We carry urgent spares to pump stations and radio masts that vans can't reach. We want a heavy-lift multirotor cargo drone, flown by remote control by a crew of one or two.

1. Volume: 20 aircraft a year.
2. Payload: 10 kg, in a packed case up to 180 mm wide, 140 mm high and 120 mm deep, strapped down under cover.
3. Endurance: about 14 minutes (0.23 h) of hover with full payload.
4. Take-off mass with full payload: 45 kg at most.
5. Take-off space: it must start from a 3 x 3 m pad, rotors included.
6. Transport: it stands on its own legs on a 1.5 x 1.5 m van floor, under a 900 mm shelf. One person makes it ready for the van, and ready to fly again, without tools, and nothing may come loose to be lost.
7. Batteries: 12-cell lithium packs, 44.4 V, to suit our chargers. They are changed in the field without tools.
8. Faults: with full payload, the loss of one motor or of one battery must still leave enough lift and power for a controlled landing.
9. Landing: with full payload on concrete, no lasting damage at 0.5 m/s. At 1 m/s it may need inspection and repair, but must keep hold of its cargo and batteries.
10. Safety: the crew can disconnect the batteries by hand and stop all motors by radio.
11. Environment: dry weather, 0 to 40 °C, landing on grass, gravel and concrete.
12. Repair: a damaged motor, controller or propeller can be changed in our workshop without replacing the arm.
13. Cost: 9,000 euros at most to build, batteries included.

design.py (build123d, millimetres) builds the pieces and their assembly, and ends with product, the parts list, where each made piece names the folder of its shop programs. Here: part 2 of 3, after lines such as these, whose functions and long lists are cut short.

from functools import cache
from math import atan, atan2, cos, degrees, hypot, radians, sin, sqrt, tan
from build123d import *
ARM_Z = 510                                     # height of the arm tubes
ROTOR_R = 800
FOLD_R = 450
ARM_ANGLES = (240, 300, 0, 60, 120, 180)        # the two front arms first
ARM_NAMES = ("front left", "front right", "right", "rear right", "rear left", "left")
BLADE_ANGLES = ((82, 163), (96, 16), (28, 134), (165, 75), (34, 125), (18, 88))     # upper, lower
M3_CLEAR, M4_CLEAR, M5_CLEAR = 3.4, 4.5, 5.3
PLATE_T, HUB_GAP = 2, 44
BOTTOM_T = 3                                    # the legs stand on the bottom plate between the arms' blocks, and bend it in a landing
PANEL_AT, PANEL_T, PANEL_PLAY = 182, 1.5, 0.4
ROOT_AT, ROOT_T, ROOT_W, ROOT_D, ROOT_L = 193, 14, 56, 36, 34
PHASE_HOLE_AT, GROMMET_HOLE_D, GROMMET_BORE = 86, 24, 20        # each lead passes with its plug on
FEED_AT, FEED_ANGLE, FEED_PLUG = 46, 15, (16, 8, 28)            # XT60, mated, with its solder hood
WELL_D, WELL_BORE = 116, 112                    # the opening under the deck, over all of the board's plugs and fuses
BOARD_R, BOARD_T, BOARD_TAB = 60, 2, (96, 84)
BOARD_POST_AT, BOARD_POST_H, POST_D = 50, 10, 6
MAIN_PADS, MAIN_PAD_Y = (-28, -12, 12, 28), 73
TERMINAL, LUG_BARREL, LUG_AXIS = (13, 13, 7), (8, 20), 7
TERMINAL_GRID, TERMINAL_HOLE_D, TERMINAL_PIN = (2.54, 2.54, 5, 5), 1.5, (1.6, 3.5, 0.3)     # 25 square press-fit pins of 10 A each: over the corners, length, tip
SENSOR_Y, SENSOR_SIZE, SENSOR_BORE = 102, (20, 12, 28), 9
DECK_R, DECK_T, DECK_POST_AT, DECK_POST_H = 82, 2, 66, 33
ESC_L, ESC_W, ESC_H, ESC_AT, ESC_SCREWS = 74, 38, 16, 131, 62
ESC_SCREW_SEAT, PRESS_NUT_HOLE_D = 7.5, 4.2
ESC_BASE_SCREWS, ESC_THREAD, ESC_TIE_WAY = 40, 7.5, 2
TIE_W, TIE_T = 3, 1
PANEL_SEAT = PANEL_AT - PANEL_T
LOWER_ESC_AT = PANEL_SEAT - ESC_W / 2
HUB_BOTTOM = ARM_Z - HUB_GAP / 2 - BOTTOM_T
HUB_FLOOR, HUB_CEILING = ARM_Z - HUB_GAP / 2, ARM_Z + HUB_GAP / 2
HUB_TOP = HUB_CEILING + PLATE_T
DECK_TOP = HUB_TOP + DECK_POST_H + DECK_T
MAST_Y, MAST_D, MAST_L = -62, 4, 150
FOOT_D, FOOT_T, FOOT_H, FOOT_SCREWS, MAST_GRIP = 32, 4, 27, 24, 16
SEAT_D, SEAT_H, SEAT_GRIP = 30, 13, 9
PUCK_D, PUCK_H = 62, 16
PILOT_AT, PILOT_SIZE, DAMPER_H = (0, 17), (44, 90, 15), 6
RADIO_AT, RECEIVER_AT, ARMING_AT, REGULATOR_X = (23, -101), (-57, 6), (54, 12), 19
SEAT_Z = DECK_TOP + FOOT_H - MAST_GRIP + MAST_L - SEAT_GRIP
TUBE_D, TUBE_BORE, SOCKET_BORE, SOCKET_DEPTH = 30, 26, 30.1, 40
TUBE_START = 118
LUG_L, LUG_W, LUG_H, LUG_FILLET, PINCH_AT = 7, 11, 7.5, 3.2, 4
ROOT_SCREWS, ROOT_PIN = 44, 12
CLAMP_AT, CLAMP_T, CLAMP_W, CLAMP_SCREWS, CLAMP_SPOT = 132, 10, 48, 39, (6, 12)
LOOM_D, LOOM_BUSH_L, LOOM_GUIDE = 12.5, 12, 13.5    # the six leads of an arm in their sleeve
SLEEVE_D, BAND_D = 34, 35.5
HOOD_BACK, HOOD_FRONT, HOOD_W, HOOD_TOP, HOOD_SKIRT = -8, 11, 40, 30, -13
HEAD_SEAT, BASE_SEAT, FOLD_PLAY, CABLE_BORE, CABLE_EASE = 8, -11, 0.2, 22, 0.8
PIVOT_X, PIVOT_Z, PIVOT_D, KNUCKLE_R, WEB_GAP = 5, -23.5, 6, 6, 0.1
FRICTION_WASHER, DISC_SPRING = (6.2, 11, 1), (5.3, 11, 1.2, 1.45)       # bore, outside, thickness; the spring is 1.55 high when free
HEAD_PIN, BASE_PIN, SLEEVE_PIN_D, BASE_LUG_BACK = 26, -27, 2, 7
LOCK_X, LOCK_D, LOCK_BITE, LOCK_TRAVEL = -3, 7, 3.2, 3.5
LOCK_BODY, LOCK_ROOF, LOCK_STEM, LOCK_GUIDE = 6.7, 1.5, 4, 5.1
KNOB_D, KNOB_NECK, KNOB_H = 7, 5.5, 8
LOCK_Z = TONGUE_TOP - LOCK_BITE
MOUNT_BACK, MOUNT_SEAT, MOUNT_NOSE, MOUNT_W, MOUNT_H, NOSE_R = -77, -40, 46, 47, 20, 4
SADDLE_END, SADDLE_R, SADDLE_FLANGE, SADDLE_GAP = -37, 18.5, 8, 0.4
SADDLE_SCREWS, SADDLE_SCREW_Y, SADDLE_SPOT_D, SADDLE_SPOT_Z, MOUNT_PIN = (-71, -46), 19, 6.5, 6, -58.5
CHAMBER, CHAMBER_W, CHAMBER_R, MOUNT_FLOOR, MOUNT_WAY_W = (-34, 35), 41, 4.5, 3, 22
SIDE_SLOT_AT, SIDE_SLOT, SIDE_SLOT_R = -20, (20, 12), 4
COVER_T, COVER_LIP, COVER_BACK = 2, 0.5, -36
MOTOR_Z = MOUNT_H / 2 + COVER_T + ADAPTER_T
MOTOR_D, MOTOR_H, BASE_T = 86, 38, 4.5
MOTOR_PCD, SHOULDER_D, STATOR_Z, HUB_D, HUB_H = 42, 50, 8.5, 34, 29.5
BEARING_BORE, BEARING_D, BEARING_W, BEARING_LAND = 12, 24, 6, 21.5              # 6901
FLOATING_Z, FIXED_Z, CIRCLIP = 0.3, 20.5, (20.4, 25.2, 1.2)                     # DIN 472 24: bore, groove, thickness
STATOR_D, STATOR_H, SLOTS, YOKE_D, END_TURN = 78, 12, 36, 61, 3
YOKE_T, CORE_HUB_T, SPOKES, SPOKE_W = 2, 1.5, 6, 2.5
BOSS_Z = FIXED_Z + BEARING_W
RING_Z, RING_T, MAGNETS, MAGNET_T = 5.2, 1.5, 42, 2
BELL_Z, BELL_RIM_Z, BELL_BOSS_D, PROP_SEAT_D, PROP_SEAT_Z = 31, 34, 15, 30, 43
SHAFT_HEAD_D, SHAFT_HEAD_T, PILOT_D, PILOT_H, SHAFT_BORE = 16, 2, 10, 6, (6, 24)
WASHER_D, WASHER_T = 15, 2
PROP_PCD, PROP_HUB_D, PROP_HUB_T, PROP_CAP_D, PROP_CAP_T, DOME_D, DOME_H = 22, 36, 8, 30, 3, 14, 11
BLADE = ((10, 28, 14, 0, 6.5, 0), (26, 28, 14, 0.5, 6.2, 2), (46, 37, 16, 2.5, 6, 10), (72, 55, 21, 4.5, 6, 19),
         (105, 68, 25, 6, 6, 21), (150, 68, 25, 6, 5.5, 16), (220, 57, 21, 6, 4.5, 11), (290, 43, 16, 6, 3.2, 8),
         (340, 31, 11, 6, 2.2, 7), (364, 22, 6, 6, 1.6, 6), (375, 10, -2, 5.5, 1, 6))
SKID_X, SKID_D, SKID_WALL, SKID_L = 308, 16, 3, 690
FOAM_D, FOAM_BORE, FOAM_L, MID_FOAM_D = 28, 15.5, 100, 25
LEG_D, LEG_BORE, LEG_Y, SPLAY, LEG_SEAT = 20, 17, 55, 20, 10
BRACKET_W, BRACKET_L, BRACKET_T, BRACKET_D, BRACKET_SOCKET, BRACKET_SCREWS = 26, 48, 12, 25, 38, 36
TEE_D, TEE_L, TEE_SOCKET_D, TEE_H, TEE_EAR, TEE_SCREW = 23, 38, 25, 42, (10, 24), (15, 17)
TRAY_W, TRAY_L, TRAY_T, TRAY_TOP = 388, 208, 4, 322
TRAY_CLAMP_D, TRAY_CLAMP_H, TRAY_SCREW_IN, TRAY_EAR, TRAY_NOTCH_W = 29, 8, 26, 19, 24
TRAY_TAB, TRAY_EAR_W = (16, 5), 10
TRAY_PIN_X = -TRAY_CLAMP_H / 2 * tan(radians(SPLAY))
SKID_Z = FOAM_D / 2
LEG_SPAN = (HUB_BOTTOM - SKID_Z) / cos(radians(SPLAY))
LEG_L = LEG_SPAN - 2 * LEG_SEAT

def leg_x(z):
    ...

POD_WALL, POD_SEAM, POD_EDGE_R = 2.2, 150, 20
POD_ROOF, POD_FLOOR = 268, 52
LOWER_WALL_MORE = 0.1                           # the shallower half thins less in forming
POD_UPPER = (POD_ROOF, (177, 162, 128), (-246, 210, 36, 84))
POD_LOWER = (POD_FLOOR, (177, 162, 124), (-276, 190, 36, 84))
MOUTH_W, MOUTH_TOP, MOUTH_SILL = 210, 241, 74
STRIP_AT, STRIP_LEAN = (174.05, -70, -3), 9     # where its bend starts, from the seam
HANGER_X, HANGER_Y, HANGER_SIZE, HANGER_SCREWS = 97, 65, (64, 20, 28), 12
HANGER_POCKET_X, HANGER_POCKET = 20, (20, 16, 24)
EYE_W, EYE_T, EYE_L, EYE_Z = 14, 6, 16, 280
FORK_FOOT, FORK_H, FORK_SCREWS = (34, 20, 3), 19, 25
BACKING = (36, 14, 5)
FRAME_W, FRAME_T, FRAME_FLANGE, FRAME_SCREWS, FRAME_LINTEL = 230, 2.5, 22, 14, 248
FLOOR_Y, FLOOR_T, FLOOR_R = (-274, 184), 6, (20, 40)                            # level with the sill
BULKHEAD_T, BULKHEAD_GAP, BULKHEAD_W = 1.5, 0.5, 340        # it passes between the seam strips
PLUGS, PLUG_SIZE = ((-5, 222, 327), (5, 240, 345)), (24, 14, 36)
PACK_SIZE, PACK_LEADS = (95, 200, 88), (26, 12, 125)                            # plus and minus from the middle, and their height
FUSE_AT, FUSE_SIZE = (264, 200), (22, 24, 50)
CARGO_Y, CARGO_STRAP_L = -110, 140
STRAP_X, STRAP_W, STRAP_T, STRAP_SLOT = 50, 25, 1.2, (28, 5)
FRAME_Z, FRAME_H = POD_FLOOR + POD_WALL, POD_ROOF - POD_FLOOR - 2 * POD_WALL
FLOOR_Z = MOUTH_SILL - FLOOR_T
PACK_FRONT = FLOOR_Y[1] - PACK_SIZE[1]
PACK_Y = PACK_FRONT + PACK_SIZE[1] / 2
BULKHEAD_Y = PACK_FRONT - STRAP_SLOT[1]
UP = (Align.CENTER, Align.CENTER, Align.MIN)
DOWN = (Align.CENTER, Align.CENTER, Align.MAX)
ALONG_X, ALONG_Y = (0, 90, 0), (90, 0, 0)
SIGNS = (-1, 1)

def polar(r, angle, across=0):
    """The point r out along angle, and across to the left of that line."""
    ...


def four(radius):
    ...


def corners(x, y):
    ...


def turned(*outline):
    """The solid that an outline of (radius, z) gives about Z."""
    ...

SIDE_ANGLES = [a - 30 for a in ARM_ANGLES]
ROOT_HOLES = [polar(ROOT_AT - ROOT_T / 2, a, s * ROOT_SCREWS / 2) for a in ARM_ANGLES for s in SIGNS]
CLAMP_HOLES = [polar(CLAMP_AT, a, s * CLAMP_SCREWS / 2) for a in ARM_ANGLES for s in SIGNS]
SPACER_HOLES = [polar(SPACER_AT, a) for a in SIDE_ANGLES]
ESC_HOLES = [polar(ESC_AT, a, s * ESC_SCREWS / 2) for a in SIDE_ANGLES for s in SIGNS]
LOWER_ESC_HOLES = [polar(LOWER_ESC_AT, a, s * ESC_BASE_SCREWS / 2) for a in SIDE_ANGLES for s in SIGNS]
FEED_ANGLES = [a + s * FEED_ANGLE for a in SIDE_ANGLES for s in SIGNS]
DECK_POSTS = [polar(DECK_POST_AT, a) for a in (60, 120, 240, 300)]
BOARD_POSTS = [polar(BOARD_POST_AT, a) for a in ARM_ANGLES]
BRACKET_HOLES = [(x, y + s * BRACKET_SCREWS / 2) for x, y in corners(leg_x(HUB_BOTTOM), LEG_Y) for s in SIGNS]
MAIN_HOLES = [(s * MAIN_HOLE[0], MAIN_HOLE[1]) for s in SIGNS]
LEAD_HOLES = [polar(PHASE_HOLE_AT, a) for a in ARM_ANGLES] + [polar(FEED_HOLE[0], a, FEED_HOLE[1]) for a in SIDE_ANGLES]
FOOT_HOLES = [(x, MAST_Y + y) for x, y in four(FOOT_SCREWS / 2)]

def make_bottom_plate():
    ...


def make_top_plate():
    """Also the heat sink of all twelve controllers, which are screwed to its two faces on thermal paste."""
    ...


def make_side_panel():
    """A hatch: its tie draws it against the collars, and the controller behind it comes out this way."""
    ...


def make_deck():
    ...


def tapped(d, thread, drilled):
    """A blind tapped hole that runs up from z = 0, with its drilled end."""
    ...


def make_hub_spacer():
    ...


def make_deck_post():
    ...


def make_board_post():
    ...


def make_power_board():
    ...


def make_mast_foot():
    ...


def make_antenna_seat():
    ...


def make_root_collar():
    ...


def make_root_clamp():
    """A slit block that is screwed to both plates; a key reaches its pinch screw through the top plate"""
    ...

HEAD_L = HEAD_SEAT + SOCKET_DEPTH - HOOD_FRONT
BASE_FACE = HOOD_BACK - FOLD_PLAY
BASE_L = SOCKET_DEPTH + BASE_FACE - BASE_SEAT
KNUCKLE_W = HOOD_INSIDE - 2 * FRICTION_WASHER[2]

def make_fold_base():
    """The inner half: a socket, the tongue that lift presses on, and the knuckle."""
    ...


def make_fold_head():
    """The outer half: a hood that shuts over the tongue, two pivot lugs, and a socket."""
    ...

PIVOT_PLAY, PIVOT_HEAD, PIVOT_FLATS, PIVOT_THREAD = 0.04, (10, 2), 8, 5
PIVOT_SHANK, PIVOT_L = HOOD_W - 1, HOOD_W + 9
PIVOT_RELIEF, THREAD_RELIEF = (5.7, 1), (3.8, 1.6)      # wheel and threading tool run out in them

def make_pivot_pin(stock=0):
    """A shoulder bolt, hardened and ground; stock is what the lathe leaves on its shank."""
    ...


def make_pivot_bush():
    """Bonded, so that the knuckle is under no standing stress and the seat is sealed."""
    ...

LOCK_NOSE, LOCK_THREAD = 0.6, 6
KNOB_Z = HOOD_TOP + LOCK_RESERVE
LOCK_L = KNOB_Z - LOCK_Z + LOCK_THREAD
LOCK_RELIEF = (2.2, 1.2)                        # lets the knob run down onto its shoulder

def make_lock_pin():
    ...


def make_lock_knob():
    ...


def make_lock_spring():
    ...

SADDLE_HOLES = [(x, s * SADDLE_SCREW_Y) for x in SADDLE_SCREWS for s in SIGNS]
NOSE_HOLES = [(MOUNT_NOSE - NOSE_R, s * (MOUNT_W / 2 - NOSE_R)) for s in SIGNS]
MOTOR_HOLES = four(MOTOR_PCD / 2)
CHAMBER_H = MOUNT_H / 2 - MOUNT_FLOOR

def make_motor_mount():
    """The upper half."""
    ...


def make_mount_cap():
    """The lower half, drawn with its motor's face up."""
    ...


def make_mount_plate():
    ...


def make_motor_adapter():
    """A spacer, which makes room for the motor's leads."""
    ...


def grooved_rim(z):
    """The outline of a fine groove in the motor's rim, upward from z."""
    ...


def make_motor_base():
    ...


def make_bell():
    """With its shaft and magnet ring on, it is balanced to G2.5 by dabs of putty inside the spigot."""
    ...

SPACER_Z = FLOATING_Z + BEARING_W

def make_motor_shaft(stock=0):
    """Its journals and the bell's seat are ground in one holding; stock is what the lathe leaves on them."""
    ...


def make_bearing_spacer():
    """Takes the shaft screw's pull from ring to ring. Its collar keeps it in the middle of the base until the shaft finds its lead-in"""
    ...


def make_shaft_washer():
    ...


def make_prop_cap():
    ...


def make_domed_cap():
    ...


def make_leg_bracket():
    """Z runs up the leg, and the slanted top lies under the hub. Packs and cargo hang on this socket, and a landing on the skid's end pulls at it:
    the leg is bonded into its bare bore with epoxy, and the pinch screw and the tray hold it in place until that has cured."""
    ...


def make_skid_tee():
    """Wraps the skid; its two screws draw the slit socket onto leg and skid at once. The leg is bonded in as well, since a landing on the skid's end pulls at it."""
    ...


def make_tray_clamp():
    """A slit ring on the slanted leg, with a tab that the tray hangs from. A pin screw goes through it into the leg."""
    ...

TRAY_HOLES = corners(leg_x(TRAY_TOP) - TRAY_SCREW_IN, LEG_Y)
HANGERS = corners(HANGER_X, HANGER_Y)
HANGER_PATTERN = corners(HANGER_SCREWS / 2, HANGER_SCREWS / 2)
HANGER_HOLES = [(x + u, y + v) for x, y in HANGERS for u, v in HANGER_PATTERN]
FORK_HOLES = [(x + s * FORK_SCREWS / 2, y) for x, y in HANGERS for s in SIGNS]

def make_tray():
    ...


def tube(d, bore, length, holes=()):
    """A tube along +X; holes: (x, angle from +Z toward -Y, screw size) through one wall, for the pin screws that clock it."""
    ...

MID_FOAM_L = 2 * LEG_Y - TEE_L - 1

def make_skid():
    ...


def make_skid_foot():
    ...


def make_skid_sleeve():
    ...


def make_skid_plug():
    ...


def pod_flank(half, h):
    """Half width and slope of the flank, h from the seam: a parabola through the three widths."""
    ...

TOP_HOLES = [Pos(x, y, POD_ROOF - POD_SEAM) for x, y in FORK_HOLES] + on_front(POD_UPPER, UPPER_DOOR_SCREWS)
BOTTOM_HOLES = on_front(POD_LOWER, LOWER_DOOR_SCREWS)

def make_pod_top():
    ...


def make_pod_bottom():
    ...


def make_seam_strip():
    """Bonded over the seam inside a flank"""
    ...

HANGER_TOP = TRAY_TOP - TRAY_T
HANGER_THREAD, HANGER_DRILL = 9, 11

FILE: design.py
def make_hanger_block():
    with BuildPart() as part:
        with BuildSketch():
            RectangleRounded(*HANGER_SIZE[:2], 3)
        extrude(amount=-HANGER_SIZE[2])
        with Locations((0, 0, -HANGER_SIZE[2])):
            Box(EYE_W, EYE_T, EYE_L, align=DOWN)
        with BuildSketch():
            with Locations(*[(s * HANGER_POCKET_X, 0) for s in SIGNS]):
                RectangleRounded(*HANGER_POCKET[:2], 4.5)
        extrude(amount=-HANGER_POCKET[2], mode=Mode.SUBTRACT)
        with Locations(*[Location((x, y, 0), (180, 0, 0)) for x, y in HANGER_PATTERN]):
            add(tapped(3, HANGER_THREAD, HANGER_DRILL), mode=Mode.SUBTRACT)
        with Locations((0, 0, EYE_Z - HANGER_TOP)):
            Cylinder(M5_CLEAR / 2, EYE_T, rotation=ALONG_Y, mode=Mode.SUBTRACT)
    return part.part


def make_pod_fork():
    with BuildPart() as part:
        with BuildSketch():
            RectangleRounded(*FORK_FOOT[:2], 4)
            with Locations(*[(s * FORK_SCREWS / 2, 0) for s in SIGNS]):
                Circle(M3_CLEAR / 2, mode=Mode.SUBTRACT)
        extrude(amount=FORK_FOOT[2])
        Box(EYE_W, FORK_FOOT[1], FORK_H, align=UP)
        with Locations((0, 0, FORK_FOOT[2])):
            Box(EYE_W, EYE_T + 0.2, FORK_H, align=UP, mode=Mode.SUBTRACT)
        with Locations((0, 0, EYE_Z - POD_ROOF)):
            Cylinder(2.5, FORK_FOOT[1], rotation=ALONG_Y, mode=Mode.SUBTRACT)
            Cylinder(M5_CLEAR / 2, FORK_FOOT[1], rotation=ALONG_Y, align=UP, mode=Mode.SUBTRACT)
    return part.part


def make_backing_plate():
    with BuildPart() as part:
        with BuildSketch():
            RectangleRounded(*BACKING[:2], 3)
            with Locations(*[(s * FORK_SCREWS / 2, 0) for s in SIGNS]):
                Circle(1.5, mode=Mode.SUBTRACT)
        extrude(amount=BACKING[2])
    return part.part


FRAME_HOLES = [x + s * FORK_SCREWS / 2 for x in (-HANGER_X, HANGER_X) for s in SIGNS]


def frame_window():
    """As wide as the mouth, with the floor's seat and two notches for straps; y is the height above the frame's foot."""
    with BuildSketch() as window:
        with Locations((0, FLOOR_Z - FRAME_Z)):
            Rectangle(MOUTH_W, FRAME_LINTEL - FLOOR_Z, align=(Align.CENTER, Align.MIN))
            fillet(window.vertices().group_by(Axis.Y)[-1], 6)
            fillet(window.vertices().group_by(Axis.Y)[0], 1.5)
            with Locations(*[(s * STRAP_X, 0) for s in SIGNS]):
                RectangleRounded(STRAP_SLOT[0], 2 * STRAP_T + 0.6, 1)
    return window.sketch


def make_pod_frame():
    """Hangs on the forks' screws by its upper flange and carries the floor, so that the skin and its seam bear only themselves"""
    with BuildPart() as part:
        with BuildSketch(Plane.YZ) as section:
            Rectangle(FRAME_FLANGE, FRAME_H, align=Align.MIN)
            fillet(section.vertices().group_by(Axis.X)[0], 2 * FRAME_T)
            with Locations((FRAME_T, FRAME_T)):
                RectangleRounded(2 * FRAME_FLANGE, FRAME_H - 2 * FRAME_T, FRAME_T, align=Align.MIN, mode=Mode.SUBTRACT)
        extrude(amount=FRAME_W / 2, both=True)
        extrude(Plane.XZ * frame_window(), -FRAME_T, mode=Mode.SUBTRACT)
        with Locations(*[(x, FRAME_SCREWS, FRAME_H) for x in FRAME_HOLES]):
            Cylinder(M3_CLEAR / 2, FRAME_T, align=DOWN, mode=Mode.SUBTRACT)
    return part.part


FLOOR_W = MOUTH_W - 4
STRAP_SLOTS = [(s * STRAP_X, y) for s in SIGNS for y in (PACK_FRONT - STRAP_SLOT[1] / 2, *[CARGO_Y + k * (CARGO_STRAP_L + STRAP_SLOT[1]) / 2 for k in SIGNS])]


def make_floor_bearer():
    """The floor, which lies on both frames. The straps are threaded through its slots before the pod is closed, and stay there"""
    with BuildPart() as part:
        with BuildSketch() as plan:
            with Locations((0, FLOOR_Y[0])):
                Rectangle(FLOOR_W, FLOOR_Y[1] - FLOOR_Y[0], align=(Align.CENTER, Align.MIN))
            fillet(plan.vertices().group_by(Axis.Y)[0], FLOOR_R[0])
            fillet(plan.vertices().group_by(Axis.Y)[-1], FLOOR_R[1])
            with Locations(*STRAP_SLOTS):
                RectangleRounded(*STRAP_SLOT, 1, mode=Mode.SUBTRACT)
        extrude(amount=FLOOR_T)
    return part.part


def make_bulkhead():
    """Stands on the floor between cargo and packs, and is bonded to the skin; y is the height above the seam"""
    def flank(half, *heights):
        places = [(pod_flank(half, abs(h)), h) for h in heights]
        return [(width - (POD_WALL + BULKHEAD_GAP) * hypot(1, slope), h) for (width, slope), h in places]
    sill, roof = MOUTH_SILL - POD_SEAM, POD_ROOF - POD_WALL - POD_SEAM
    lower, upper = flank(POD_LOWER, sill, sill / 2, 0), flank(POD_UPPER, roof / 2, roof)
    with BuildPart() as part:
        with BuildSketch() as sketch:
            with BuildLine():
                Line((0, sill), lower[0])
                ThreePointArc(*lower)
                ThreePointArc(lower[-1], *upper)
                Line(upper[-1], (0, roof))
                mirror(about=Plane.YZ)
            make_face()
            fillet([v for v in sketch.vertices().group_by(Axis.Y)[-1] if abs(v.X) > 1], POD_EDGE_R)
            Rectangle(BULKHEAD_W, 2 * POD_ROOF, mode=Mode.INTERSECT)
        extrude(amount=BULKHEAD_T)
    return part.part


# ================================================================ bought parts
def make_inner_tube():
    return tube(TUBE_D, TUBE_BORE, FOLD_R + BASE_SEAT - TUBE_START,
                [(ROOT_AT + ROOT_PIN - TUBE_START, 90, 3), *[(FOLD_R + BASE_PIN - TUBE_START, s * 90, SLEEVE_PIN_D) for s in SIGNS]])


def make_outer_tube():
    start = FOLD_R + HEAD_SEAT
    return tube(TUBE_D, TUBE_BORE, ROTOR_R + MOUNT_SEAT - start,
                [(ROTOR_R + MOUNT_PIN - start, 0, 3), *[(HEAD_PIN - HEAD_SEAT, s * 90, SLEEVE_PIN_D) for s in SIGNS]])


def make_leg():
    pin = (TRAY_TOP + TRAY_CLAMP_H / 2 - SKID_Z) / cos(radians(SPLAY)) - LEG_SEAT
    return tube(LEG_D, LEG_BORE, LEG_L, [(pin, s * 90, 3) for s in SIGNS])


def make_mast():
    return turned((0, 0), (MAST_D / 2, 0), (MAST_D / 2, MAST_L), (0, MAST_L))


@cache
def make_propeller():
    """Anticlockwise from above, lifting toward +Z."""
    # along the chord, and above it as a share of the thickness: over the back, then under the belly
    foil = ((1, 0.04), (0.7, 0.42), (0.35, 0.62), (0.1, 0.44), (0, 0), (0.1, -0.3), (0.35, -0.38), (0.7, -0.2), (1, -0.04))
    with BuildPart() as blade:
        for r, chord, ahead, above, thick, pitch in BLADE:
            points = [polar(-t * chord, pitch, h * thick) for t, h in foil]
            points = [(ahead + y, above + z - 0.12 * thick) for y, z in points]
            with BuildSketch(Plane.YZ.offset(r)):
                with BuildLine():
                    Spline(*points)
                    Line(points[-1], points[0])
                make_face()
        loft()
    with BuildPart() as part:
        Cylinder(PROP_HUB_D / 2, PROP_HUB_T)
        with PolarLocations(0, 2):
            add(blade.part)
        Cylinder(PILOT_D / 2, PROP_HUB_T, mode=Mode.SUBTRACT)
        with Locations(*four(PROP_PCD / 2)):
            Cylinder(1.6, PROP_HUB_T, mode=Mode.SUBTRACT)
    return part.part


def make_clockwise_propeller():
    with BuildPart() as part:
        add(make_propeller())
        mirror(about=Plane.XZ, mode=Mode.REPLACE)
    return part.part


SLOT_W, SLOT_R = 3.4, (YOKE_D / 2, STATOR_D / 2 - 1.5)


def make_stator_core():
    """Teeth on a thin yoke, with spokes to the hub: 18 cm3 of electrical steel."""
    with BuildPart() as part:
        with BuildSketch():
            Circle(STATOR_D / 2)
            Circle(YOKE_D / 2 - YOKE_T, mode=Mode.SUBTRACT)
            Circle(HUB_D / 2 + CORE_HUB_T)
            with PolarLocations(0, SPOKES):
                Rectangle((YOKE_D - YOKE_T) / 2, SPOKE_W, align=(Align.MIN, Align.CENTER))
            Circle(HUB_D / 2, mode=Mode.SUBTRACT)
            with PolarLocations(YOKE_D / 2, SLOTS):
                Rectangle(STATOR_D, SLOT_W, align=(Align.MIN, Align.CENTER), mode=Mode.SUBTRACT)
        extrude(amount=STATOR_H)
    return part.part


def make_stator_winding():
    with BuildPart() as part:
        with BuildSketch():
            with PolarLocations(SLOT_R[0], SLOTS):
                Rectangle(SLOT_R[1] - SLOT_R[0] - 0.5, SLOT_W, align=(Align.MIN, Align.CENTER))
        extrude(amount=STATOR_H)
        for z, way in ((0, -1), (STATOR_H, 1)):
            add(turned((SLOT_R[0] - 0.5, z), (SLOT_R[1], z), (SLOT_R[1] - 1, z + way * END_TURN), (SLOT_R[0] + 0.5, z + way * END_TURN)))
    return part.part


def make_magnet_ring():
    r, inside = MOTOR_D / 2, MOTOR_D / 2 - RING_T
    with BuildPart() as part:
        add(turned((inside, RING_Z), (r, RING_Z), *grooved_rim(RING_Z + 2), *grooved_rim(BELL_RIM_Z - 2), (r, BELL_RIM_Z), (inside, BELL_RIM_Z)))
        with BuildSketch(Plane.XY.offset(STATOR_Z)):
            with PolarLocations(inside - MAGNET_T, MAGNETS):
                Rectangle(MAGNET_T + 0.2, 4.8, align=(Align.MIN, Align.CENTER))
        extrude(amount=STATOR_H)
    return part.part


def ring(bore, d, width):
    return turned((bore / 2, 0), (d / 2, 0), (d / 2, width), (bore / 2, width))


def make_inner_ring():
    return ring(BEARING_BORE, 15.8, BEARING_W)


def make_outer_ring():
    return ring(16, BEARING_D, BEARING_W)


def module(length, width, height, r=2):
    with BuildPart() as part:
        with BuildSketch():
            RectangleRounded(length, width, r)
        extrude(amount=height)
        chamfer(part.faces().sort_by(Axis.Z)[-1].edges(), 0.8)
    return part.part


def make_speed_controller():
    """The motor socket is at +X; the supply and signal sockets are not drawn"""
    with BuildPart() as part:
        with BuildSketch(Plane.XZ):
            half = ESC_L / 2
            Polygon((-half, 0), (half, 0), (half, 10), (half - 6, ESC_H), (6 - half, ESC_H), (-half, 10), align=None)
        extrude(amount=ESC_W / 2, both=True)
        with Locations((0, 0, ESC_H)), GridLocations(0, 5, 1, 7):
            Box(ESC_L, 2.5, 4, align=DOWN, mode=Mode.SUBTRACT)
        with Locations(*[(0, s * ESC_W / 2, 6) for s in SIGNS]):
            Box(ESC_L - 22, 1.6, 7, mode=Mode.SUBTRACT)
        with Locations((half, 0, 6)):
            Box(6, 16, 8)
        with Locations(*[(s * ESC_SCREWS / 2, 0, ESC_SCREW_SEAT) for s in SIGNS]):
            Cylinder(M3_CLEAR / 2, ESC_H, align=DOWN, mode=Mode.SUBTRACT)
            Cylinder(3.2, ESC_H, align=UP, mode=Mode.SUBTRACT)
        with Locations(*[(s * ESC_BASE_SCREWS / 2, 0) for s in SIGNS]):
            Cylinder(1.5, ESC_THREAD, align=UP, mode=Mode.SUBTRACT)
        Box(TIE_W + 1, ESC_W, ESC_TIE_WAY, align=UP, mode=Mode.SUBTRACT)
    return part.part


def make_flight_controller():
    with BuildPart() as part:
        add(module(*PILOT_SIZE, 4))
        with Locations((0, 0, PILOT_SIZE[2])):
            add(module(38, 38, 15, 3))
            with Locations(*[(0, s * 36) for s in SIGNS]):     # the two rows of output sockets
                Box(38, 9, 3, align=UP)
    return part.part


def make_gnss_puck():
    r = PUCK_D / 2
    with BuildPart() as part:
        Cylinder(r, PUCK_H, align=UP)
        fillet(part.edges().sort_by(Axis.Z)[-1], 6)
        chamfer(part.edges().sort_by(Axis.Z)[0], 3)
    return part.part


def make_radio():
    with BuildPart() as part:
        add(module(24, 16, 14))
        with Locations(Location((0, 0, 10), (-14, -2, 0))):
            add(turned((0, 0), (5, 0), (5, 60), (4, 110), (2.5, 172), (0, 174)))
    return part.part


def make_arming_switch():
    with BuildPart() as part:
        add(module(22, 34, 10))
        with Locations((0, -8, 10)):
            Cylinder(4, 3, align=UP)
        with Locations((0, 7, 10)):
            Cylinder(6.5, 2, align=UP)
    return part.part


def make_power_plug():
    with BuildPart() as part:
        with BuildSketch():
            SlotOverall(*PLUG_SIZE[:2])
        extrude(amount=PLUG_SIZE[2] / 2, both=True)
        with Locations(*[(0, s * PLUG_SIZE[1] / 2) for s in SIGNS]):
            Box(3, 3, PLUG_SIZE[2], mode=Mode.SUBTRACT)
    return part.part


def make_battery_terminal():
    """A threaded block that is pressed into the board, with the lead's lug and its screw; the barrel points to +Y."""
    with BuildPart() as part:
        Box(*TERMINAL, align=UP)
        with BuildSketch(), GridLocations(*TERMINAL_GRID):
            RegularPolygon(TERMINAL_PIN[0] / 2, 4, rotation=45)
        extrude(amount=-TERMINAL_PIN[1])
        chamfer(part.edges().group_by(Axis.Z)[0], TERMINAL_PIN[2])
        with Locations((0, LUG_BARREL[1], LUG_AXIS)):
            Cylinder(LUG_BARREL[0] / 2, LUG_BARREL[1] - 4, rotation=ALONG_Y, align=UP)
        with Locations((0, 0, TERMINAL[2])):
            Cylinder(4.5, 4, align=UP)
    return part.part


MAIN_LEAD_Z = BOARD_POST_H + BOARD_T + LUG_AXIS     # above the hub's floor


def make_current_sensor():
    with BuildPart() as part:
        add(module(*SENSOR_SIZE))
        with Locations((0, 0, MAIN_LEAD_Z)):
            Cylinder(SENSOR_BORE / 2, SENSOR_SIZE[1], rotation=ALONG_Y, mode=Mode.SUBTRACT)
    return part.part


def grommet(hole, bore, sheet):
    r = hole / 2
    return turned((bore / 2, -2), (r, -2), (r + 0.7, -0.6), (r + 0.7, 0), (r, 0), (r, sheet), (r + 2, sheet), (r + 2, sheet + 1.5), (bore / 2, sheet + 1.5))


def make_slot_grommet():
    wall = (MOUNT_W - CHAMBER_W) / 2
    with BuildPart() as part:
        for z, height, lip in ((0, 0.8, 1), (-wall, wall, 0), (-wall - 0.8, 0.8, 0.5)):
            with BuildSketch(Plane.XY.offset(z)):
                RectangleRounded(SIDE_SLOT[0] + 2 * lip, SIDE_SLOT[1] + 2 * lip, SIDE_SLOT_R + lip)
                RectangleRounded(SIDE_SLOT[0] - 1.6, SIDE_SLOT[1] - 1.6, SIDE_SLOT_R - 0.8, mode=Mode.SUBTRACT)
            extrude(amount=height)
    return part.part


def band(length, height, width, t):
    """A closed strap or tie of that inside size in the YZ plane, with its buckle."""
    with BuildPart() as part:
        with BuildSketch(Plane.YZ):
            RectangleRounded(length + 2 * t, height + 2 * t, t)
            Rectangle(length, height, mode=Mode.SUBTRACT)
        extrude(amount=width / 2, both=True)
        with Locations((0, -length / 2 - t - 1, height / 6)):
            Box(width + 2, 2.4, min(height / 2, 2 * width))
    return part.part


def make_panel_tie():
    """Round the panel and the controller behind it; x runs out from the hub's centre."""
    top = HUB_GAP / 2 - ESC_TIE_WAY
    with BuildPart() as part:
        with BuildSketch(Plane.XZ):
            inside = Polygon((PANEL_AT, -top), (PANEL_AT, top), (PANEL_SEAT - ESC_W, top), (PANEL_SEAT - ESC_W, HUB_GAP / 2 - ESC_H), (PANEL_SEAT, -top), align=None)
            offset(amount=TIE_T)
            add(inside, mode=Mode.SUBTRACT)
        extrude(amount=TIE_W / 2, both=True)
        with Locations((PANEL_AT + TIE_T + 1, 0, top / 3)):
            Box(2.4, TIE_W + 2, 2 * TIE_W)
    return part.part


def make_leg_tie():
    """Round a leg and the lead that lies on its +X side."""
    r, lead = LEG_D / 2, LEG_LEAD_D / 2 + 0.1
    with BuildPart() as part:
        for grow, mode in ((TIE_T, Mode.ADD), (0, Mode.SUBTRACT)):
            with BuildSketch():
                with BuildLine():
                    a = degrees(atan2(sqrt(LEG_LEAD_X ** 2 - (r - lead) ** 2), r - lead))
                    round_leg, round_lead = CenterArc((0, 0), r + grow, a, 360 - 2 * a), CenterArc((LEG_LEAD_X, 0), lead + grow, -a, 2 * a)
                    Line(round_leg @ 1, round_lead @ 0)
                    Line(round_lead @ 1, round_leg @ 0)
                make_face()
            extrude(amount=TIE_W / 2, both=True, mode=mode)
        with Locations((-r - TIE_T - 1, 0, 0)):
            Box(2.4, 2 * TIE_W, TIE_W + 2)
    return part.part


HEADS = {"ISO4762": {2: (3.8, 2, 1.5), 3: (5.5, 3, 2.5), 4: (7, 4, 3)}, "ISO7380": {3: (5.7, 1.65, 2), 4: (7.6, 2.2, 2.5), 5: (9.5, 2.75, 3)}}


@cache
def screw(standard, d, length):
    across, high, key = HEADS[standard][d]
    r, head = d / 2, across / 2
    crown = [(head, 0.9 * high), (0.9 * head, high)] if standard == "ISO4762" else [(head, 0.15 * high), (0.85 * head, 0.5 * high), (0.45 * head, high)]
    with BuildPart() as part:
        add(turned((0, -length), (0.77 * r, -length), (r, 0.12 * d - length), (r, 0), (head, 0), *crown, (0, high)))
        with BuildSketch(Plane.XY.offset(high)):
            RegularPolygon(key / 2, 6, major_radius=False)
        extrude(amount=-0.55 * high, mode=Mode.SUBTRACT)
    return part.part


@cache
def locknut(d):
    flats, hexagon, high = {3: (5.5, 2.4, 4), 4: (7, 3.2, 5), 5: (8, 4.7, 6.2)}[d]
    with BuildPart() as part:
        with BuildSketch():
            RegularPolygon(flats / 2, 6, major_radius=False)
        extrude(amount=hexagon)
        Cylinder(0.47 * flats, high, align=UP)
        Cylinder(d / 2, high, align=UP, mode=Mode.SUBTRACT)
    return part.part


def make_press_nut():
    shank = PRESS_NUT_HOLE_D / 2
    return turned((1.5, -0.9), (shank, -0.9), (shank, 0), (3.15, 0), (3.15, 1.5), (1.5, 1.5))


def make_disc_spring():
    bore, d, t, high = DISC_SPRING
    return turned((bore / 2, high - t), (d / 2, 0), (d / 2, t), (bore / 2, high))


def make_circlip():
    with BuildPart() as part:
        add(ring(*CIRCLIP))
        Box(5, CIRCLIP[1], CIRCLIP[2], align=(Align.CENTER, Align.MIN, Align.MIN), mode=Mode.SUBTRACT)
    return part.part


# ================================================================ places
FLIP = Rot(180, 0, 0)
TO_PLUS_Y, TO_MINUS_Y = Rot(-90, 0, 0), Rot(90, 0, 0)       # turn +Z that way
ARMS = [Pos(0, 0, ARM_Z) * Rot(0, 0, a) for a in ARM_ANGLES]
SIDES = [Pos(0, 0, ARM_Z) * Rot(0, 0, a) for a in SIDE_ANGLES]
ROOTS = [arm * Pos(ROOT_AT, 0, 0) * FLIP for arm in ARMS]
FOLDS = [arm * Pos(FOLD_R, 0, 0) for arm in ARMS]
MOUNTS = [arm * Pos(ROTOR_R, 0, 0) for arm in ARMS]
FACES = [mount * turn for mount in MOUNTS for turn in (Rot(), FLIP)]     # upper, then lower, arm by arm
MOTORS = [face * Pos(0, 0, MOTOR_Z) for face in FACES]
ROTORS = [Pos(motor.position) * Rot(0, 0, angle) * turn for motor, angle, turn in zip(MOTORS, sum(BLADE_ANGLES, ()), (Rot(), FLIP) * 6)]
PROP_Z = PROP_SEAT_Z + PROP_HUB_T / 2
CAPS = [rotor * Pos(0, 0, PROP_SEAT_Z + PROP_HUB_T) for rotor in ROTORS]
DOMED = (2, 6, 10)                              # every other upper rotor has a bright domed cap
FLAT_CAPPED = [k for k in range(12) if k not in DOMED]
GEAR = [Rot(0, 0, 180), Rot()]                  # left, right
SKIDS = [side * Pos(SKID_X, 0, SKID_Z) for side in GEAR]
TEES = [skid * Pos(0, s * LEG_Y, 0) * Rot(0, -SPLAY, 0) for skid in SKIDS for s in SIGNS]
BRACKETS = [tee * Pos(0, 0, LEG_SPAN) for tee in TEES]
TRAY_CLAMPS = [side * Pos(leg_x(TRAY_TOP), s * LEG_Y, TRAY_TOP) for side in GEAR for s in SIGNS]
ALONG_SKID = Rot(0, 0, 90)
CLAMPS = [arm * Pos(CLAMP_AT, 0, 0) * Plane.YZ.location for arm in ARMS]
PIVOTS = [fold * Pos(PIVOT_X, 0, PIVOT_Z) for fold in FOLDS]
FRAMES = [side * Pos(0, -HANGER_Y - FRAME_SCREWS, FRAME_Z) for side in GEAR]
BOARD_Z = HUB_FLOOR + BOARD_POST_H
BOARD_TOP = BOARD_Z + BOARD_T
FEEDS = [Rot(0, 0, a) * Pos(FEED_AT, 0, BOARD_TOP) for a in FEED_ANGLES]        # lower, then upper controller, side by side
PILOT_Z = DECK_TOP + DAMPER_H
LEAD_PLUG_AT, LEAD_PLUG_SIZE = (24, MOUNT_W / 2, -3), (22, 14, 9)
LEAD_Y = MOUNT_W / 2 + LEAD_PLUG_SIZE[2] / 2 + 0.5
DOOR_SCREWS = [Pos(0, 0, POD_SEAM) * place for place in TOP_HOLES[len(FORK_HOLES):] + BOTTOM_HOLES]
LEG_LEAD_D, LEG_TIES, LEG_LEAD_END = 3, (380, 430), 362     # a spare lead for the cargo, tied along the rear left leg
LEG_LEAD_X = (LEG_D + LEG_LEAD_D) / 2 + 0.1
SPARE_ENDS = ((-70, -316, 196), (-190, -228, 116), (-136, -238, 362))


def on(z, places, turn=Rot()):
    return [Pos(x, y, z) * turn for x, y in places]


def pinch(socket_place, length, band_d, lug_back=0):
    return socket_place * Pos(length - lug_back - LUG_L / 2, LUG_W / 2, -band_d / 2 - PINCH_AT) * TO_PLUS_Y


def sideways(place, x, half):
    return [place * Pos(x, -half, 0) * TO_MINUS_Y, place * Pos(x, half, 0) * TO_PLUS_Y]


PLACED = {}


def copies(name, piece, places):
    """The copies of one piece; their places are kept for the order of assembly."""
    PLACED[name] = list(places)
    return [place * piece for place in PLACED[name]]


if __name__ == "__main__":
    cap3, cap4, button = (lambda n: screw("ISO4762", 3, n)), (lambda n: screw("ISO4762", 4, n)), (lambda d, n: screw("ISO7380", d, n))
    fold_base, fold_head, motor_mount, mount_cap = make_fold_base(), make_fold_head(), make_motor_mount(), make_mount_cap()
    pack_loop = PACK_SIZE[2] + FLOOR_T
    assembly = Compound(children=[
        *copies("Bottom plate", make_bottom_plate(), [Pos(0, 0, HUB_BOTTOM)]),  # Bottom plate
        *copies("Top plate", make_top_plate(), [Pos(0, 0, HUB_CEILING)]),  # Top plate
        *copies("Side panel", make_side_panel(), [side * Pos(PANEL_SEAT, 0, 0) * Plane.YZ.location for side in SIDES]),  # Side panel
        *copies("Hub spacer", make_hub_spacer(), on(HUB_FLOOR, SPACER_HOLES)),  # Hub spacer
        *copies("Spacer screw", button(3, 10), on(HUB_BOTTOM, SPACER_HOLES, FLIP) + on(HUB_TOP, SPACER_HOLES)),  # Spacer screw
        *copies("Board post", make_board_post(), on(HUB_FLOOR, BOARD_POSTS)),  # Board post
        *copies("Post screw", button(3, 8), on(HUB_BOTTOM, BOARD_POSTS, FLIP)),  # Post screw
        *copies("Power board", make_power_board(), [Pos(0, 0, BOARD_Z)]),  # Power board
        *copies("Board screw", button(3, 6), on(BOARD_TOP, BOARD_POSTS)),  # Board screw
        *copies("Feed plug", module(*FEED_PLUG), FEEDS),  # Feed plug
        *copies("Battery terminal", make_battery_terminal(), on(BOARD_TOP, [(x, MAIN_PAD_Y) for x in MAIN_PADS])),  # Battery terminal
        *copies("Current sensor", make_current_sensor(), on(HUB_FLOOR, [(MAIN_PADS[k], SENSOR_Y) for k in (0, -1)])),  # Current sensor
        *copies("Bottom grommet", grommet(GROMMET_HOLE_D, GROMMET_BORE, BOTTOM_T), on(HUB_BOTTOM, MAIN_HOLES)),  # Bottom grommet
        *copies("Hub grommet", grommet(GROMMET_HOLE_D, GROMMET_BORE, PLATE_T), on(HUB_CEILING, LEAD_HOLES)),  # Hub grommet
        *copies("Edge trim", grommet(WELL_D, WELL_BORE, PLATE_T), [Pos(0, 0, HUB_CEILING)]),  # Edge trim

        *copies("Speed controller", make_speed_controller(), [side * Pos(ESC_AT, 0, HUB_TOP - ARM_Z) * Rot(0, 0, 90) for side in SIDES]
                + [side * Pos(LOWER_ESC_AT, 0, HUB_GAP / 2) * Rot(0, 0, 90) * FLIP for side in SIDES]),  # Speed controller
        *copies("Press nut", make_press_nut(), on(HUB_CEILING, ESC_HOLES, FLIP)),  # Press nut
        *copies("Controller screw", button(3, 12), on(HUB_TOP + ESC_SCREW_SEAT, ESC_HOLES)),  # Controller screw
        *copies("Lower controller screw", button(3, 8), on(HUB_TOP, LOWER_ESC_HOLES)),  # Lower controller screw
        *copies("Cable tie", make_panel_tie(), SIDES),  # Cable tie
        *copies("Root collar", make_root_collar(), ROOTS),  # Root collar
        *copies("Collar screw", button(4, 12), on(HUB_BOTTOM, ROOT_HOLES, FLIP) + on(HUB_TOP, ROOT_HOLES)),  # Collar screw
        *copies("Collar pinch screw", cap3(10), [pinch(root, ROOT_L, ROOT_D) for root in ROOTS]),  # Collar pinch screw
        *copies("Collar pin screw", button(3, 5), [sideways(root, ROOT_PIN, ROOT_D / 2)[1] for root in ROOTS]),  # Collar pin screw
        *copies("Root clamp", make_root_clamp(), CLAMPS),  # Root clamp
        *copies("Clamp screw", button(3, 10), on(HUB_BOTTOM, CLAMP_HOLES, FLIP) + on(HUB_TOP, CLAMP_HOLES[::2])),  # Clamp screw
        *copies("Clamp bolt", cap3(20), on(HUB_CEILING - CLAMP_SPOT[1], CLAMP_HOLES[1::2])),  # Clamp bolt
        *copies("Inner tube", make_inner_tube(), [arm * Pos(TUBE_START, 0, 0) for arm in ARMS]),  # Inner tube

        *copies("Deck post", make_deck_post(), on(HUB_TOP, DECK_POSTS)),  # Deck post
        *copies("Deck", make_deck(), [Pos(0, 0, DECK_TOP - DECK_T)]),  # Deck
        *copies("Deck screw", button(3, 8), on(HUB_CEILING, DECK_POSTS, FLIP) + on(DECK_TOP, DECK_POSTS)),  # Deck screw
        *copies("Regulator", module(20, 40, 12), on(DECK_TOP - DECK_T, [(s * REGULATOR_X, 0) for s in SIGNS], FLIP)),  # Regulator
        *copies("Damper", module(12, 12, DAMPER_H), on(DECK_TOP, [(PILOT_AT[0] + x, PILOT_AT[1] + y) for x, y in corners(14, 36)])),  # Damper
        *copies("Flight controller", make_flight_controller(), on(PILOT_Z, [PILOT_AT])),  # Flight controller
        *copies("Receiver", module(30, 42, 15), on(DECK_TOP, [RECEIVER_AT])),  # Receiver
        *copies("Arming switch", make_arming_switch(), on(DECK_TOP, [ARMING_AT])),  # Arming switch
        *copies("Radio", make_radio(), on(HUB_TOP, [RADIO_AT])),  # Radio
        *copies("Mast foot", make_mast_foot(), [Pos(0, MAST_Y, DECK_TOP)]),  # Mast foot
        *copies("Foot screw", cap3(6), on(DECK_TOP - DECK_T, FOOT_HOLES, FLIP)),  # Foot screw
        *copies("Mast", make_mast(), [Pos(0, MAST_Y, DECK_TOP + FOOT_H - MAST_GRIP)]),  # Mast
        *copies("Antenna seat", make_antenna_seat(), [Pos(0, MAST_Y, SEAT_Z)]),  # Antenna seat
        *copies("GNSS puck", make_gnss_puck(), [Pos(0, MAST_Y, SEAT_Z + SEAT_H)]),  # GNSS puck

        *copies("Red fold base", fold_base, FOLDS[:2]),  # Red fold base
        *copies("Fold base", fold_base, FOLDS[2:]),  # Fold base
        *copies("Red fold head", fold_head, FOLDS[:2]),  # Red fold head
        *copies("Fold head", fold_head, FOLDS[2:]),  # Fold head
        *copies("Pivot bush", make_pivot_bush(), [p * FLIP for pivot in PIVOTS for p in sideways(pivot, 0, KNUCKLE_W / 2)]),  # Pivot bush
        *copies("Friction washer", ring(*FRICTION_WASHER), [p for pivot in PIVOTS for p in sideways(pivot, 0, KNUCKLE_W / 2)]),  # Friction washer
        *copies("Pivot pin", make_pivot_pin(), [pivot * Pos(0, -HOOD_W / 2, 0) * TO_MINUS_Y for pivot in PIVOTS]),  # Pivot pin
        *copies("Disc spring", make_disc_spring(), [pivot * Pos(0, HOOD_W / 2, 0) * TO_PLUS_Y for pivot in PIVOTS]),  # Disc spring
        *copies("Pivot nut", locknut(PIVOT_THREAD), [pivot * Pos(0, HOOD_W / 2 + DISC_SPRING[3], 0) * TO_PLUS_Y for pivot in PIVOTS]),  # Pivot nut
        *copies("Lock pin", make_lock_pin(), [fold * Pos(LOCK_X, 0, LOCK_Z) for fold in FOLDS]),  # Lock pin
        *copies("Lock spring", make_lock_spring(), [fold * Pos(LOCK_X, 0, LOCK_Z + LOCK_BODY) for fold in FOLDS]),  # Lock spring
        *copies("Lock knob", make_lock_knob(), [fold * Pos(LOCK_X, 0, KNOB_Z) for fold in FOLDS]),  # Lock knob
        *copies("Base pinch screw", cap3(10), [pinch(fold * Pos(BASE_FACE, 0, 0) * Rot(0, 0, 180), BASE_L, BAND_D, BASE_LUG_BACK) for fold in FOLDS]),  # Base pinch screw
        *copies("Head pinch screw", cap3(10), [pinch(fold * Pos(HOOD_FRONT, 0, 0), HEAD_L, BAND_D) for fold in FOLDS]),  # Head pinch screw
        *copies("Base pin screw", screw("ISO4762", SLEEVE_PIN_D, 4), [p for fold in FOLDS for p in sideways(fold, BASE_PIN, SLEEVE_D / 2)]),  # Base pin screw
        *copies("Head pin screw", screw("ISO4762", SLEEVE_PIN_D, 4), [p for fold in FOLDS for p in sideways(fold, HEAD_PIN, SLEEVE_D / 2)]),  # Head pin screw
        *copies("Outer tube", make_outer_tube(), [fold * Pos(HEAD_SEAT, 0, 0) for fold in FOLDS]),  # Outer tube
        *copies("Loom bush", ring(LOOM_D, TUBE_BORE, LOOM_BUSH_L), [fold * Pos(HEAD_SEAT, 0, 0) * Rot(ALONG_X) for fold in FOLDS]),  # Loom bush
        *copies("Loom guide", ring(LOOM_GUIDE, TUBE_BORE, LOOM_BUSH_L), [fold * Pos(BASE_SEAT - LOOM_BUSH_L, 0, 0) * Rot(ALONG_X) for fold in FOLDS]),  # Loom guide

        *copies("Orange motor mount", motor_mount, MOUNTS[:2]),  # Orange motor mount
        *copies("Motor mount", motor_mount, MOUNTS[2:]),  # Motor mount
        *copies("Orange mount cap", mount_cap, FACES[1:2]),  # Orange mount cap
        *copies("Mount cap", mount_cap, FACES[3::2]),  # Mount cap
        *copies("Slot grommet", make_slot_grommet(), [p for mount in MOUNTS for p in sideways(mount, SIDE_SLOT_AT, MOUNT_W / 2)]),  # Slot grommet
        *copies("Saddle screw", cap3(20), [mount * p for mount in MOUNTS for p in on(SADDLE_SPOT_Z, SADDLE_HOLES)]),  # Saddle screw
        *copies("Saddle pin screw", button(3, 6), [mount * Pos(MOUNT_PIN, 0, SADDLE_R) for mount in MOUNTS]),  # Saddle pin screw
        *copies("Mount plate", make_mount_plate(), [face * Pos(0, 0, MOUNT_H / 2) for face in FACES]),  # Mount plate
        *copies("Motor adapter", make_motor_adapter(), MOTORS),  # Motor adapter
        *copies("Nose screw", button(3, 20), [mount * p for mount in MOUNTS for p in on(MOUNT_H / 2 + COVER_T, NOSE_HOLES)]),  # Nose screw
        *copies("Lead tie", band(3.4, 10.2, TIE_W, TIE_T), [face * Pos(4, LEAD_Y, LEAD_PLUG_AT[2]) * Rot(0, 0, 180) for face in FACES]),  # Lead tie
        *copies("Motor plug", module(*LEAD_PLUG_SIZE), [face * Pos(LEAD_PLUG_AT) * TO_PLUS_Y for face in FACES]),  # Motor plug
        *copies("Motor screw", cap4(20), [face * p for face in FACES for p in on(CHAMBER_H, MOTOR_HOLES, FLIP)]),  # Motor screw
        *copies("Motor base", make_motor_base(), MOTORS),  # Motor base
        *copies("Stator core", make_stator_core(), [motor * Pos(0, 0, STATOR_Z) for motor in MOTORS]),  # Stator core
        *copies("Stator winding", make_stator_winding(), [motor * Pos(0, 0, STATOR_Z) for motor in MOTORS]),  # Stator winding
        *copies("Bearing outer ring", make_outer_ring(), [motor * Pos(0, 0, z) for motor in MOTORS for z in (FLOATING_Z, FIXED_Z)]),  # Bearing outer ring
        *copies("Bearing inner ring", make_inner_ring(), [motor * Pos(0, 0, z) for motor in MOTORS for z in (FLOATING_Z, FIXED_Z)]),  # Bearing inner ring
        *copies("Bearing circlip", make_circlip(), [motor * Pos(0, 0, BOSS_Z) for motor in MOTORS]),  # Bearing circlip
        *copies("Bearing spacer", make_bearing_spacer(), [rotor * Pos(0, 0, SPACER_Z) for rotor in ROTORS]),  # Bearing spacer
        *copies("Bell", make_bell(), ROTORS),  # Bell
        *copies("Magnet ring", make_magnet_ring(), ROTORS),  # Magnet ring
        *copies("Motor shaft", make_motor_shaft(), ROTORS),  # Motor shaft
        *copies("Shaft washer", make_shaft_washer(), [rotor * Pos(0, 0, FLOATING_Z) * FLIP for rotor in ROTORS]),  # Shaft washer
        *copies("Shaft screw", button(4, 10), [rotor * Pos(0, 0, FLOATING_Z - WASHER_T) * FLIP for rotor in ROTORS]),  # Shaft screw
        *copies("Upper propeller", make_clockwise_propeller(), [rotor * Pos(0, 0, PROP_Z) for rotor in ROTORS[0::2]]),  # Upper propeller
        *copies("Lower propeller", make_propeller(), [rotor * Pos(0, 0, PROP_Z) * FLIP for rotor in ROTORS[1::2]]),  # Lower propeller
        *copies("Propeller cap", make_prop_cap(), [CAPS[k] for k in FLAT_CAPPED]),  # Propeller cap
        *copies("Domed cap", make_domed_cap(), [CAPS[k] for k in DOMED]),  # Domed cap
        *copies("Propeller screw", button(3, 20), [cap * p for cap in CAPS for p in on(PROP_CAP_T, four(PROP_PCD / 2))]),  # Propeller screw

        *copies("Leg bracket", make_leg_bracket(), BRACKETS),  # Leg bracket
        *copies("Bracket screw", button(4, 12), on(HUB_FLOOR, BRACKET_HOLES)),  # Bracket screw
        *copies("Bracket pinch screw", cap3(10), [pinch(b * Pos(0, 0, -BRACKET_T) * Rot(0, 90, 0), BRACKET_SOCKET, BRACKET_D) for b in BRACKETS]),  # Bracket pinch screw
        *copies("Leg", make_leg(), [tee * Pos(0, 0, LEG_SEAT) * Rot(0, -90, 0) for tee in TEES]),  # Leg
        *copies("Tray clamp", make_tray_clamp(), TRAY_CLAMPS),  # Tray clamp
        *copies("Tray clamp screw", cap3(16), [clamp * Pos(TRAY_EAR, TRAY_EAR_W / 2, TRAY_CLAMP_H / 2) * TO_PLUS_Y for clamp in TRAY_CLAMPS]),  # Tray clamp screw
        *copies("Tray clamp nut", locknut(3), [clamp * Pos(TRAY_EAR, -TRAY_EAR_W / 2, TRAY_CLAMP_H / 2) * TO_MINUS_Y for clamp in TRAY_CLAMPS]),  # Tray clamp nut
        *copies("Tray pin screw", button(3, 6), [sideways(clamp * Pos(0, 0, TRAY_CLAMP_H / 2), TRAY_PIN_X, TRAY_CLAMP_D / 2)[k % 2] for k, clamp in enumerate(TRAY_CLAMPS)]),  # Tray pin screw
        *copies("Tray", make_tray(), [Pos(0, 0, HANGER_TOP)]),  # Tray
        *copies("Tray screw", cap4(16), on(HANGER_TOP, TRAY_HOLES, FLIP)),  # Tray screw
        *copies("Tray nut", locknut(4), on(TRAY_TOP + TRAY_TAB[1], TRAY_HOLES)),  # Tray nut
        *copies("Skid tee", make_skid_tee(), TEES),  # Skid tee
        *copies("Tee screw", cap3(16), [tee * Pos(TEE_EAR[0] / 2, s * TEE_SCREW[0], TEE_SCREW[1]) * Rot(0, 90, 0) for tee in TEES for s in SIGNS]),  # Tee screw
        *copies("Tee nut", locknut(3), [tee * Pos(-TEE_EAR[0] / 2, s * TEE_SCREW[0], TEE_SCREW[1]) * Rot(0, -90, 0) for tee in TEES for s in SIGNS]),  # Tee nut
        *copies("Skid", make_skid(), [skid * ALONG_SKID * Pos(-SKID_L / 2, 0, 0) for skid in SKIDS]),  # Skid
        *copies("Skid foot", make_skid_foot(), [skid * ALONG_SKID * Pos(x, 0, 0) for skid in SKIDS for x in (-SKID_L / 2, SKID_L / 2 - FOAM_L)]),  # Skid foot
        *copies("Skid sleeve", make_skid_sleeve(), [skid * ALONG_SKID * Pos(-MID_FOAM_L / 2, 0, 0) for skid in SKIDS]),  # Skid sleeve
        *copies("Skid plug", make_skid_plug(), sideways(SKIDS[1], 0, SKID_L / 2)),  # Skid plug

        *copies("Hanger block", make_hanger_block(), on(HANGER_TOP, HANGERS)),  # Hanger block
        *copies("Hanger screw", button(3, 12), on(TRAY_TOP, HANGER_HOLES)),  # Hanger screw
        *copies("Pod fork", make_pod_fork(), [Pos(x, y, POD_ROOF) * Rot(0, 0, 180 * (y > 0)) for x, y in HANGERS]),  # Pod fork
        *copies("Fork screw", button(3, 16), on(POD_ROOF + FORK_FOOT[2], FORK_HOLES)),  # Fork screw
        *copies("Pod bolt", button(5, 20), [fork * Pos(0, -FORK_FOOT[1] / 2, EYE_Z - POD_ROOF) * TO_MINUS_Y for fork in PLACED["Pod fork"]]),  # Pod bolt
        *copies("Backing plate", make_backing_plate(), on(FRAME_Z + FRAME_H - FRAME_T - BACKING[2], HANGERS)),  # Backing plate
        *copies("Pod frame", make_pod_frame(), FRAMES),  # Pod frame
        *copies("Pod top", make_pod_top(), [Pos(0, 0, POD_SEAM)]),  # Pod top
        *copies("Pod bottom", make_pod_bottom(), [Pos(0, 0, POD_SEAM)]),  # Pod bottom
        *copies("Door screw", button(3, 8), DOOR_SCREWS[:1] + [place * Pos(0, 0, LOWER_WALL_MORE) for place in DOOR_SCREWS[1:]]),  # Door screw
        *copies("Door nut", locknut(3), [place * Pos(0, 0, -POD_WALL) * FLIP for place in DOOR_SCREWS]),  # Door nut
        *copies("Seam strip", make_seam_strip(), [Pos(0, STRIP_AT[1], POD_SEAM) * side * Pos(STRIP_AT[0], 0, STRIP_AT[2]) * Rot(0, STRIP_LEAN - 90, -90) for side in GEAR]),  # Seam strip
        *copies("Floor bearer", make_floor_bearer(), [Pos(0, 0, FLOOR_Z)]),  # Floor bearer
        *copies("Bulkhead", make_bulkhead(), [Pos(0, BULKHEAD_Y, POD_SEAM) * TO_MINUS_Y]),  # Bulkhead
        *copies("Pack", module(*PACK_SIZE, 6), on(MOUTH_SILL, [(s * STRAP_X, PACK_Y) for s in SIGNS])),  # Pack
        *copies("Pack strap", band(PACK_SIZE[1], pack_loop, STRAP_W, STRAP_T), on(FLOOR_Z + pack_loop / 2, [(s * STRAP_X, PACK_Y) for s in SIGNS], Rot(0, 0, 180))),  # Pack strap
        *copies("Cargo strap", band(CARGO_STRAP_L, FLOOR_T, STRAP_W, STRAP_T), on(FLOOR_Z + FLOOR_T / 2, [(s * STRAP_X, CARGO_Y) for s in SIGNS])),  # Cargo strap
        *copies("Fuse holder", module(*FUSE_SIZE), on(FUSE_AT[1] - FUSE_SIZE[2] / 2, [(s * PACK_LEADS[0], FUSE_AT[0]) for s in SIGNS])),  # Fuse holder
        *copies("Main plug", make_power_plug(), [Pos(at) for at in PLUGS]),  # Main plug
        *copies("Spare plug", module(8, 3, 14, 1), [Pos(end) * FLIP for end in SPARE_ENDS] + [TEES[0] * Pos(LEG_LEAD_X, 0, LEG_LEAD_END) * Rot(180, 0, 90)]),  # Spare plug
        *copies("Leg tie", make_leg_tie(), [TEES[0] * Pos(0, 0, z) for z in LEG_TIES]),  # Leg tie
    ])

    # ============================================================ names
    def every(*names):
        return [f"{name}-{i + 1}" for name in names for i in range(len(PLACED[name]))]

    def share(k, of, *names):
        """The k-th of so many equal shares of each piece's copies."""
        return [copy for name in names for n in [len(PLACED[name]) // of] for copy in every(name)[k * n:k * n + n]]

    def place_of(copy):
        name, _, number = copy.rpartition("-")
        return PLACED[name][int(number) - 1]

    def xyz(v):
        return [round(c, 3) for c in v]

    def spot(place, *point):
        return (place * Pos(*point)).position

    def heading(place, *way):
        return xyz(spot(place, *way) - place.position)

    bases, heads = every("Red fold base", "Fold base"), every("Red fold head", "Fold head")
    mounts, mount_caps = every("Orange motor mount", "Motor mount"), every("Orange mount cap", "Mount cap")
    halves = [copy for pair in zip(mounts, mount_caps) for copy in pair]
    caps = dict(zip(FLAT_CAPPED + list(DOMED), every("Propeller cap", "Domed cap")))
    propellers = [copy for pair in zip(every("Upper propeller"), every("Lower propeller")) for copy in pair]
    arms, locks, folds = ([f"{arm} {what}" for arm in ARM_NAMES] for what in ("arm", "lock", "fold"))
    rotors = [f"{arm} {level} rotor" for arm in ARM_NAMES for level in ("upper", "lower")]

    # ============================================================ pieces
    CARBON, BLACK, BRIGHT = "#1d1e21 plastic", "#18181a anodised aluminium", "aluminium"
    ALU, HARD_ALU, LAMINATE, STAINLESS = "aluminium 6061-T6", "aluminium 7075-T6", "phenolic laminate", "stainless steel 303"

    def made(name, material, finish, folder=None, **more):
        return {name: {"folder": (folder or name).lower().replace(" ", "_"), "material": material, "finish": finish, **more}}

    def unit(name, what, finish, grams, **more):
        return {name: {"bought": what, "finish": finish, "grams": grams, **more}}

    def standard(what, *names, finish="stainless steel"):
        return {name: {"bought": what, "finish": finish} for name in names}

    def thread(male, d, start, end):
        return {"male": male, "d": d, "pitch": {3: 0.5, 5: 0.8}[d], "from": list(start), "to": list(end)}

    STATOR = "frameless outrunner motor stator 78 x 12, 36 slots, 100 rpm/V, 48 V 1600 W"
    # A plug and its socket are one piece, and a bearing is its two rings
    pieces = {
        **made("Bottom plate", ALU, BLACK), **made("Top plate", ALU, BLACK), **made("Side panel", LAMINATE, "#303236 plastic"),
        **made("Deck", LAMINATE, CARBON), **made("Tray", ALU, "#3a3c3f anodised aluminium"), **made("Mount plate", LAMINATE, CARBON),
        **made("Hub spacer", ALU, BRIGHT), **made("Board post", ALU, BRIGHT), **made("Deck post", ALU, BRIGHT),
        **made("Power board", "FR4", "green plastic"), **made("Mast foot", ALU, BLACK), **made("Antenna seat", ALU, BLACK),
        **made("Root collar", ALU, BLACK), **made("Root clamp", ALU, BLACK),
        **made("Fold base", HARD_ALU, BLACK), **made("Red fold base", HARD_ALU, "#c8302e anodised aluminium", "Fold base"),
        **made("Fold head", HARD_ALU, BLACK), **made("Red fold head", HARD_ALU, "#c8302e anodised aluminium", "Fold head"),
        **made("Pivot pin", "stainless steel 420", "stainless steel", threads=[thread(True, PIVOT_THREAD, (0, 0, -PIVOT_L), (0, 0, -PIVOT_SHANK - THREAD_RELIEF[1]))]),
        **made("Pivot bush", "phosphor bronze", "bronze"),
        **made("Lock pin", "alloy steel 42CrMo4", "nickel", threads=[thread(True, 3, (0, 0, LOCK_L), (0, 0, LOCK_L - LOCK_THREAD + LOCK_RELIEF[1]))]),
        **made("Lock knob", ALU, BRIGHT, threads=[thread(False, 3, (0, 0, 0), (0, 0, KNOB_H))]),
        **made("Lock spring", "stainless steel 304", "stainless steel"),
        **made("Motor mount", ALU, BLACK), **made("Orange motor mount", ALU, "#ee7716 anodised aluminium", "Motor mount"),
        **made("Mount cap", ALU, BLACK), **made("Orange mount cap", ALU, "#ee7716 anodised aluminium", "Mount cap"), **made("Motor adapter", ALU, BRIGHT),
        **made("Motor base", ALU, BLACK), **made("Bell", ALU, BLACK), **made("Motor shaft", STAINLESS, "stainless steel"),
        **made("Shaft washer", STAINLESS, "stainless steel"), **made("Bearing spacer", ALU, BRIGHT),
        **made("Propeller cap", ALU, BLACK), **made("Domed cap", ALU, BRIGHT),
        **made("Leg bracket", ALU, BLACK), **made("Skid tee", "PA12", "black plastic"), **made("Tray clamp", ALU, BLACK),
        **made("Skid", HARD_ALU, BRIGHT), **made("Skid foot", "foam", "black rubber"), **made("Skid sleeve", "foam", "black rubber"),
        **made("Skid plug", "PA12", "black plastic"),
        **made("Hanger block", ALU, BLACK), **made("Pod fork", ALU, BRIGHT), **made("Backing plate", ALU, BLACK),
        **made("Pod top", "ABS", "#2c2f33 plastic", inside="#050505 paint"), **made("Pod bottom", "ABS", "#2c2f33 plastic", inside="#050505 paint"),
        **made("Seam strip", "ABS", "black plastic"), **made("Bulkhead", "ABS", "#060606 plastic"),
        **made("Pod frame", "aluminium 5052-H32", "#060606 anodised aluminium"), **made("Floor bearer", "plywood", "#060606 paint"),

        # Before assembly each tube is cut and gets all its pin holes in one jig, so the holes clock the arm and any tube fits any arm;
        **unit("Inner tube", "carbon fibre tube 30 x 26 x 321", CARBON, 88, material="carbon fibre"),
        **unit("Outer tube", "carbon fibre tube 30 x 26 x 302", CARBON, 82, material="carbon fibre"),
        **unit("Leg", "carbon fibre tube 20 x 17", CARBON, 65, material="carbon fibre"),
        **unit("Mast", "carbon fibre rod 4 x 150", CARBON, 3, material="carbon fibre"),
        **unit("Upper propeller", "carbon fibre propeller 29.5 x 9.5 in, clockwise", "#2a2a2d plastic", 110, material="carbon fibre"),
        **unit("Lower propeller", "carbon fibre propeller 29.5 x 9.5 in, anticlockwise", "#2a2a2d plastic", 110, material="carbon fibre"),
        **unit("Stator core", STATOR, "steel", 138), **unit("Stator winding", STATOR, "copper", 70),
        **unit("Magnet ring", "frameless outrunner motor rotor 86 x 29, 42 magnets", "#18181a paint", 125),
        **standard("BEARING 6901", "Bearing outer ring", "Bearing inner ring", finish="steel"),     # shielded, with C3 clearance
        **unit("Bearing circlip", "circlip for bores DIN 472 24 x 1.2", "blackened steel", 1.5, material="spring steel", flexible=True),
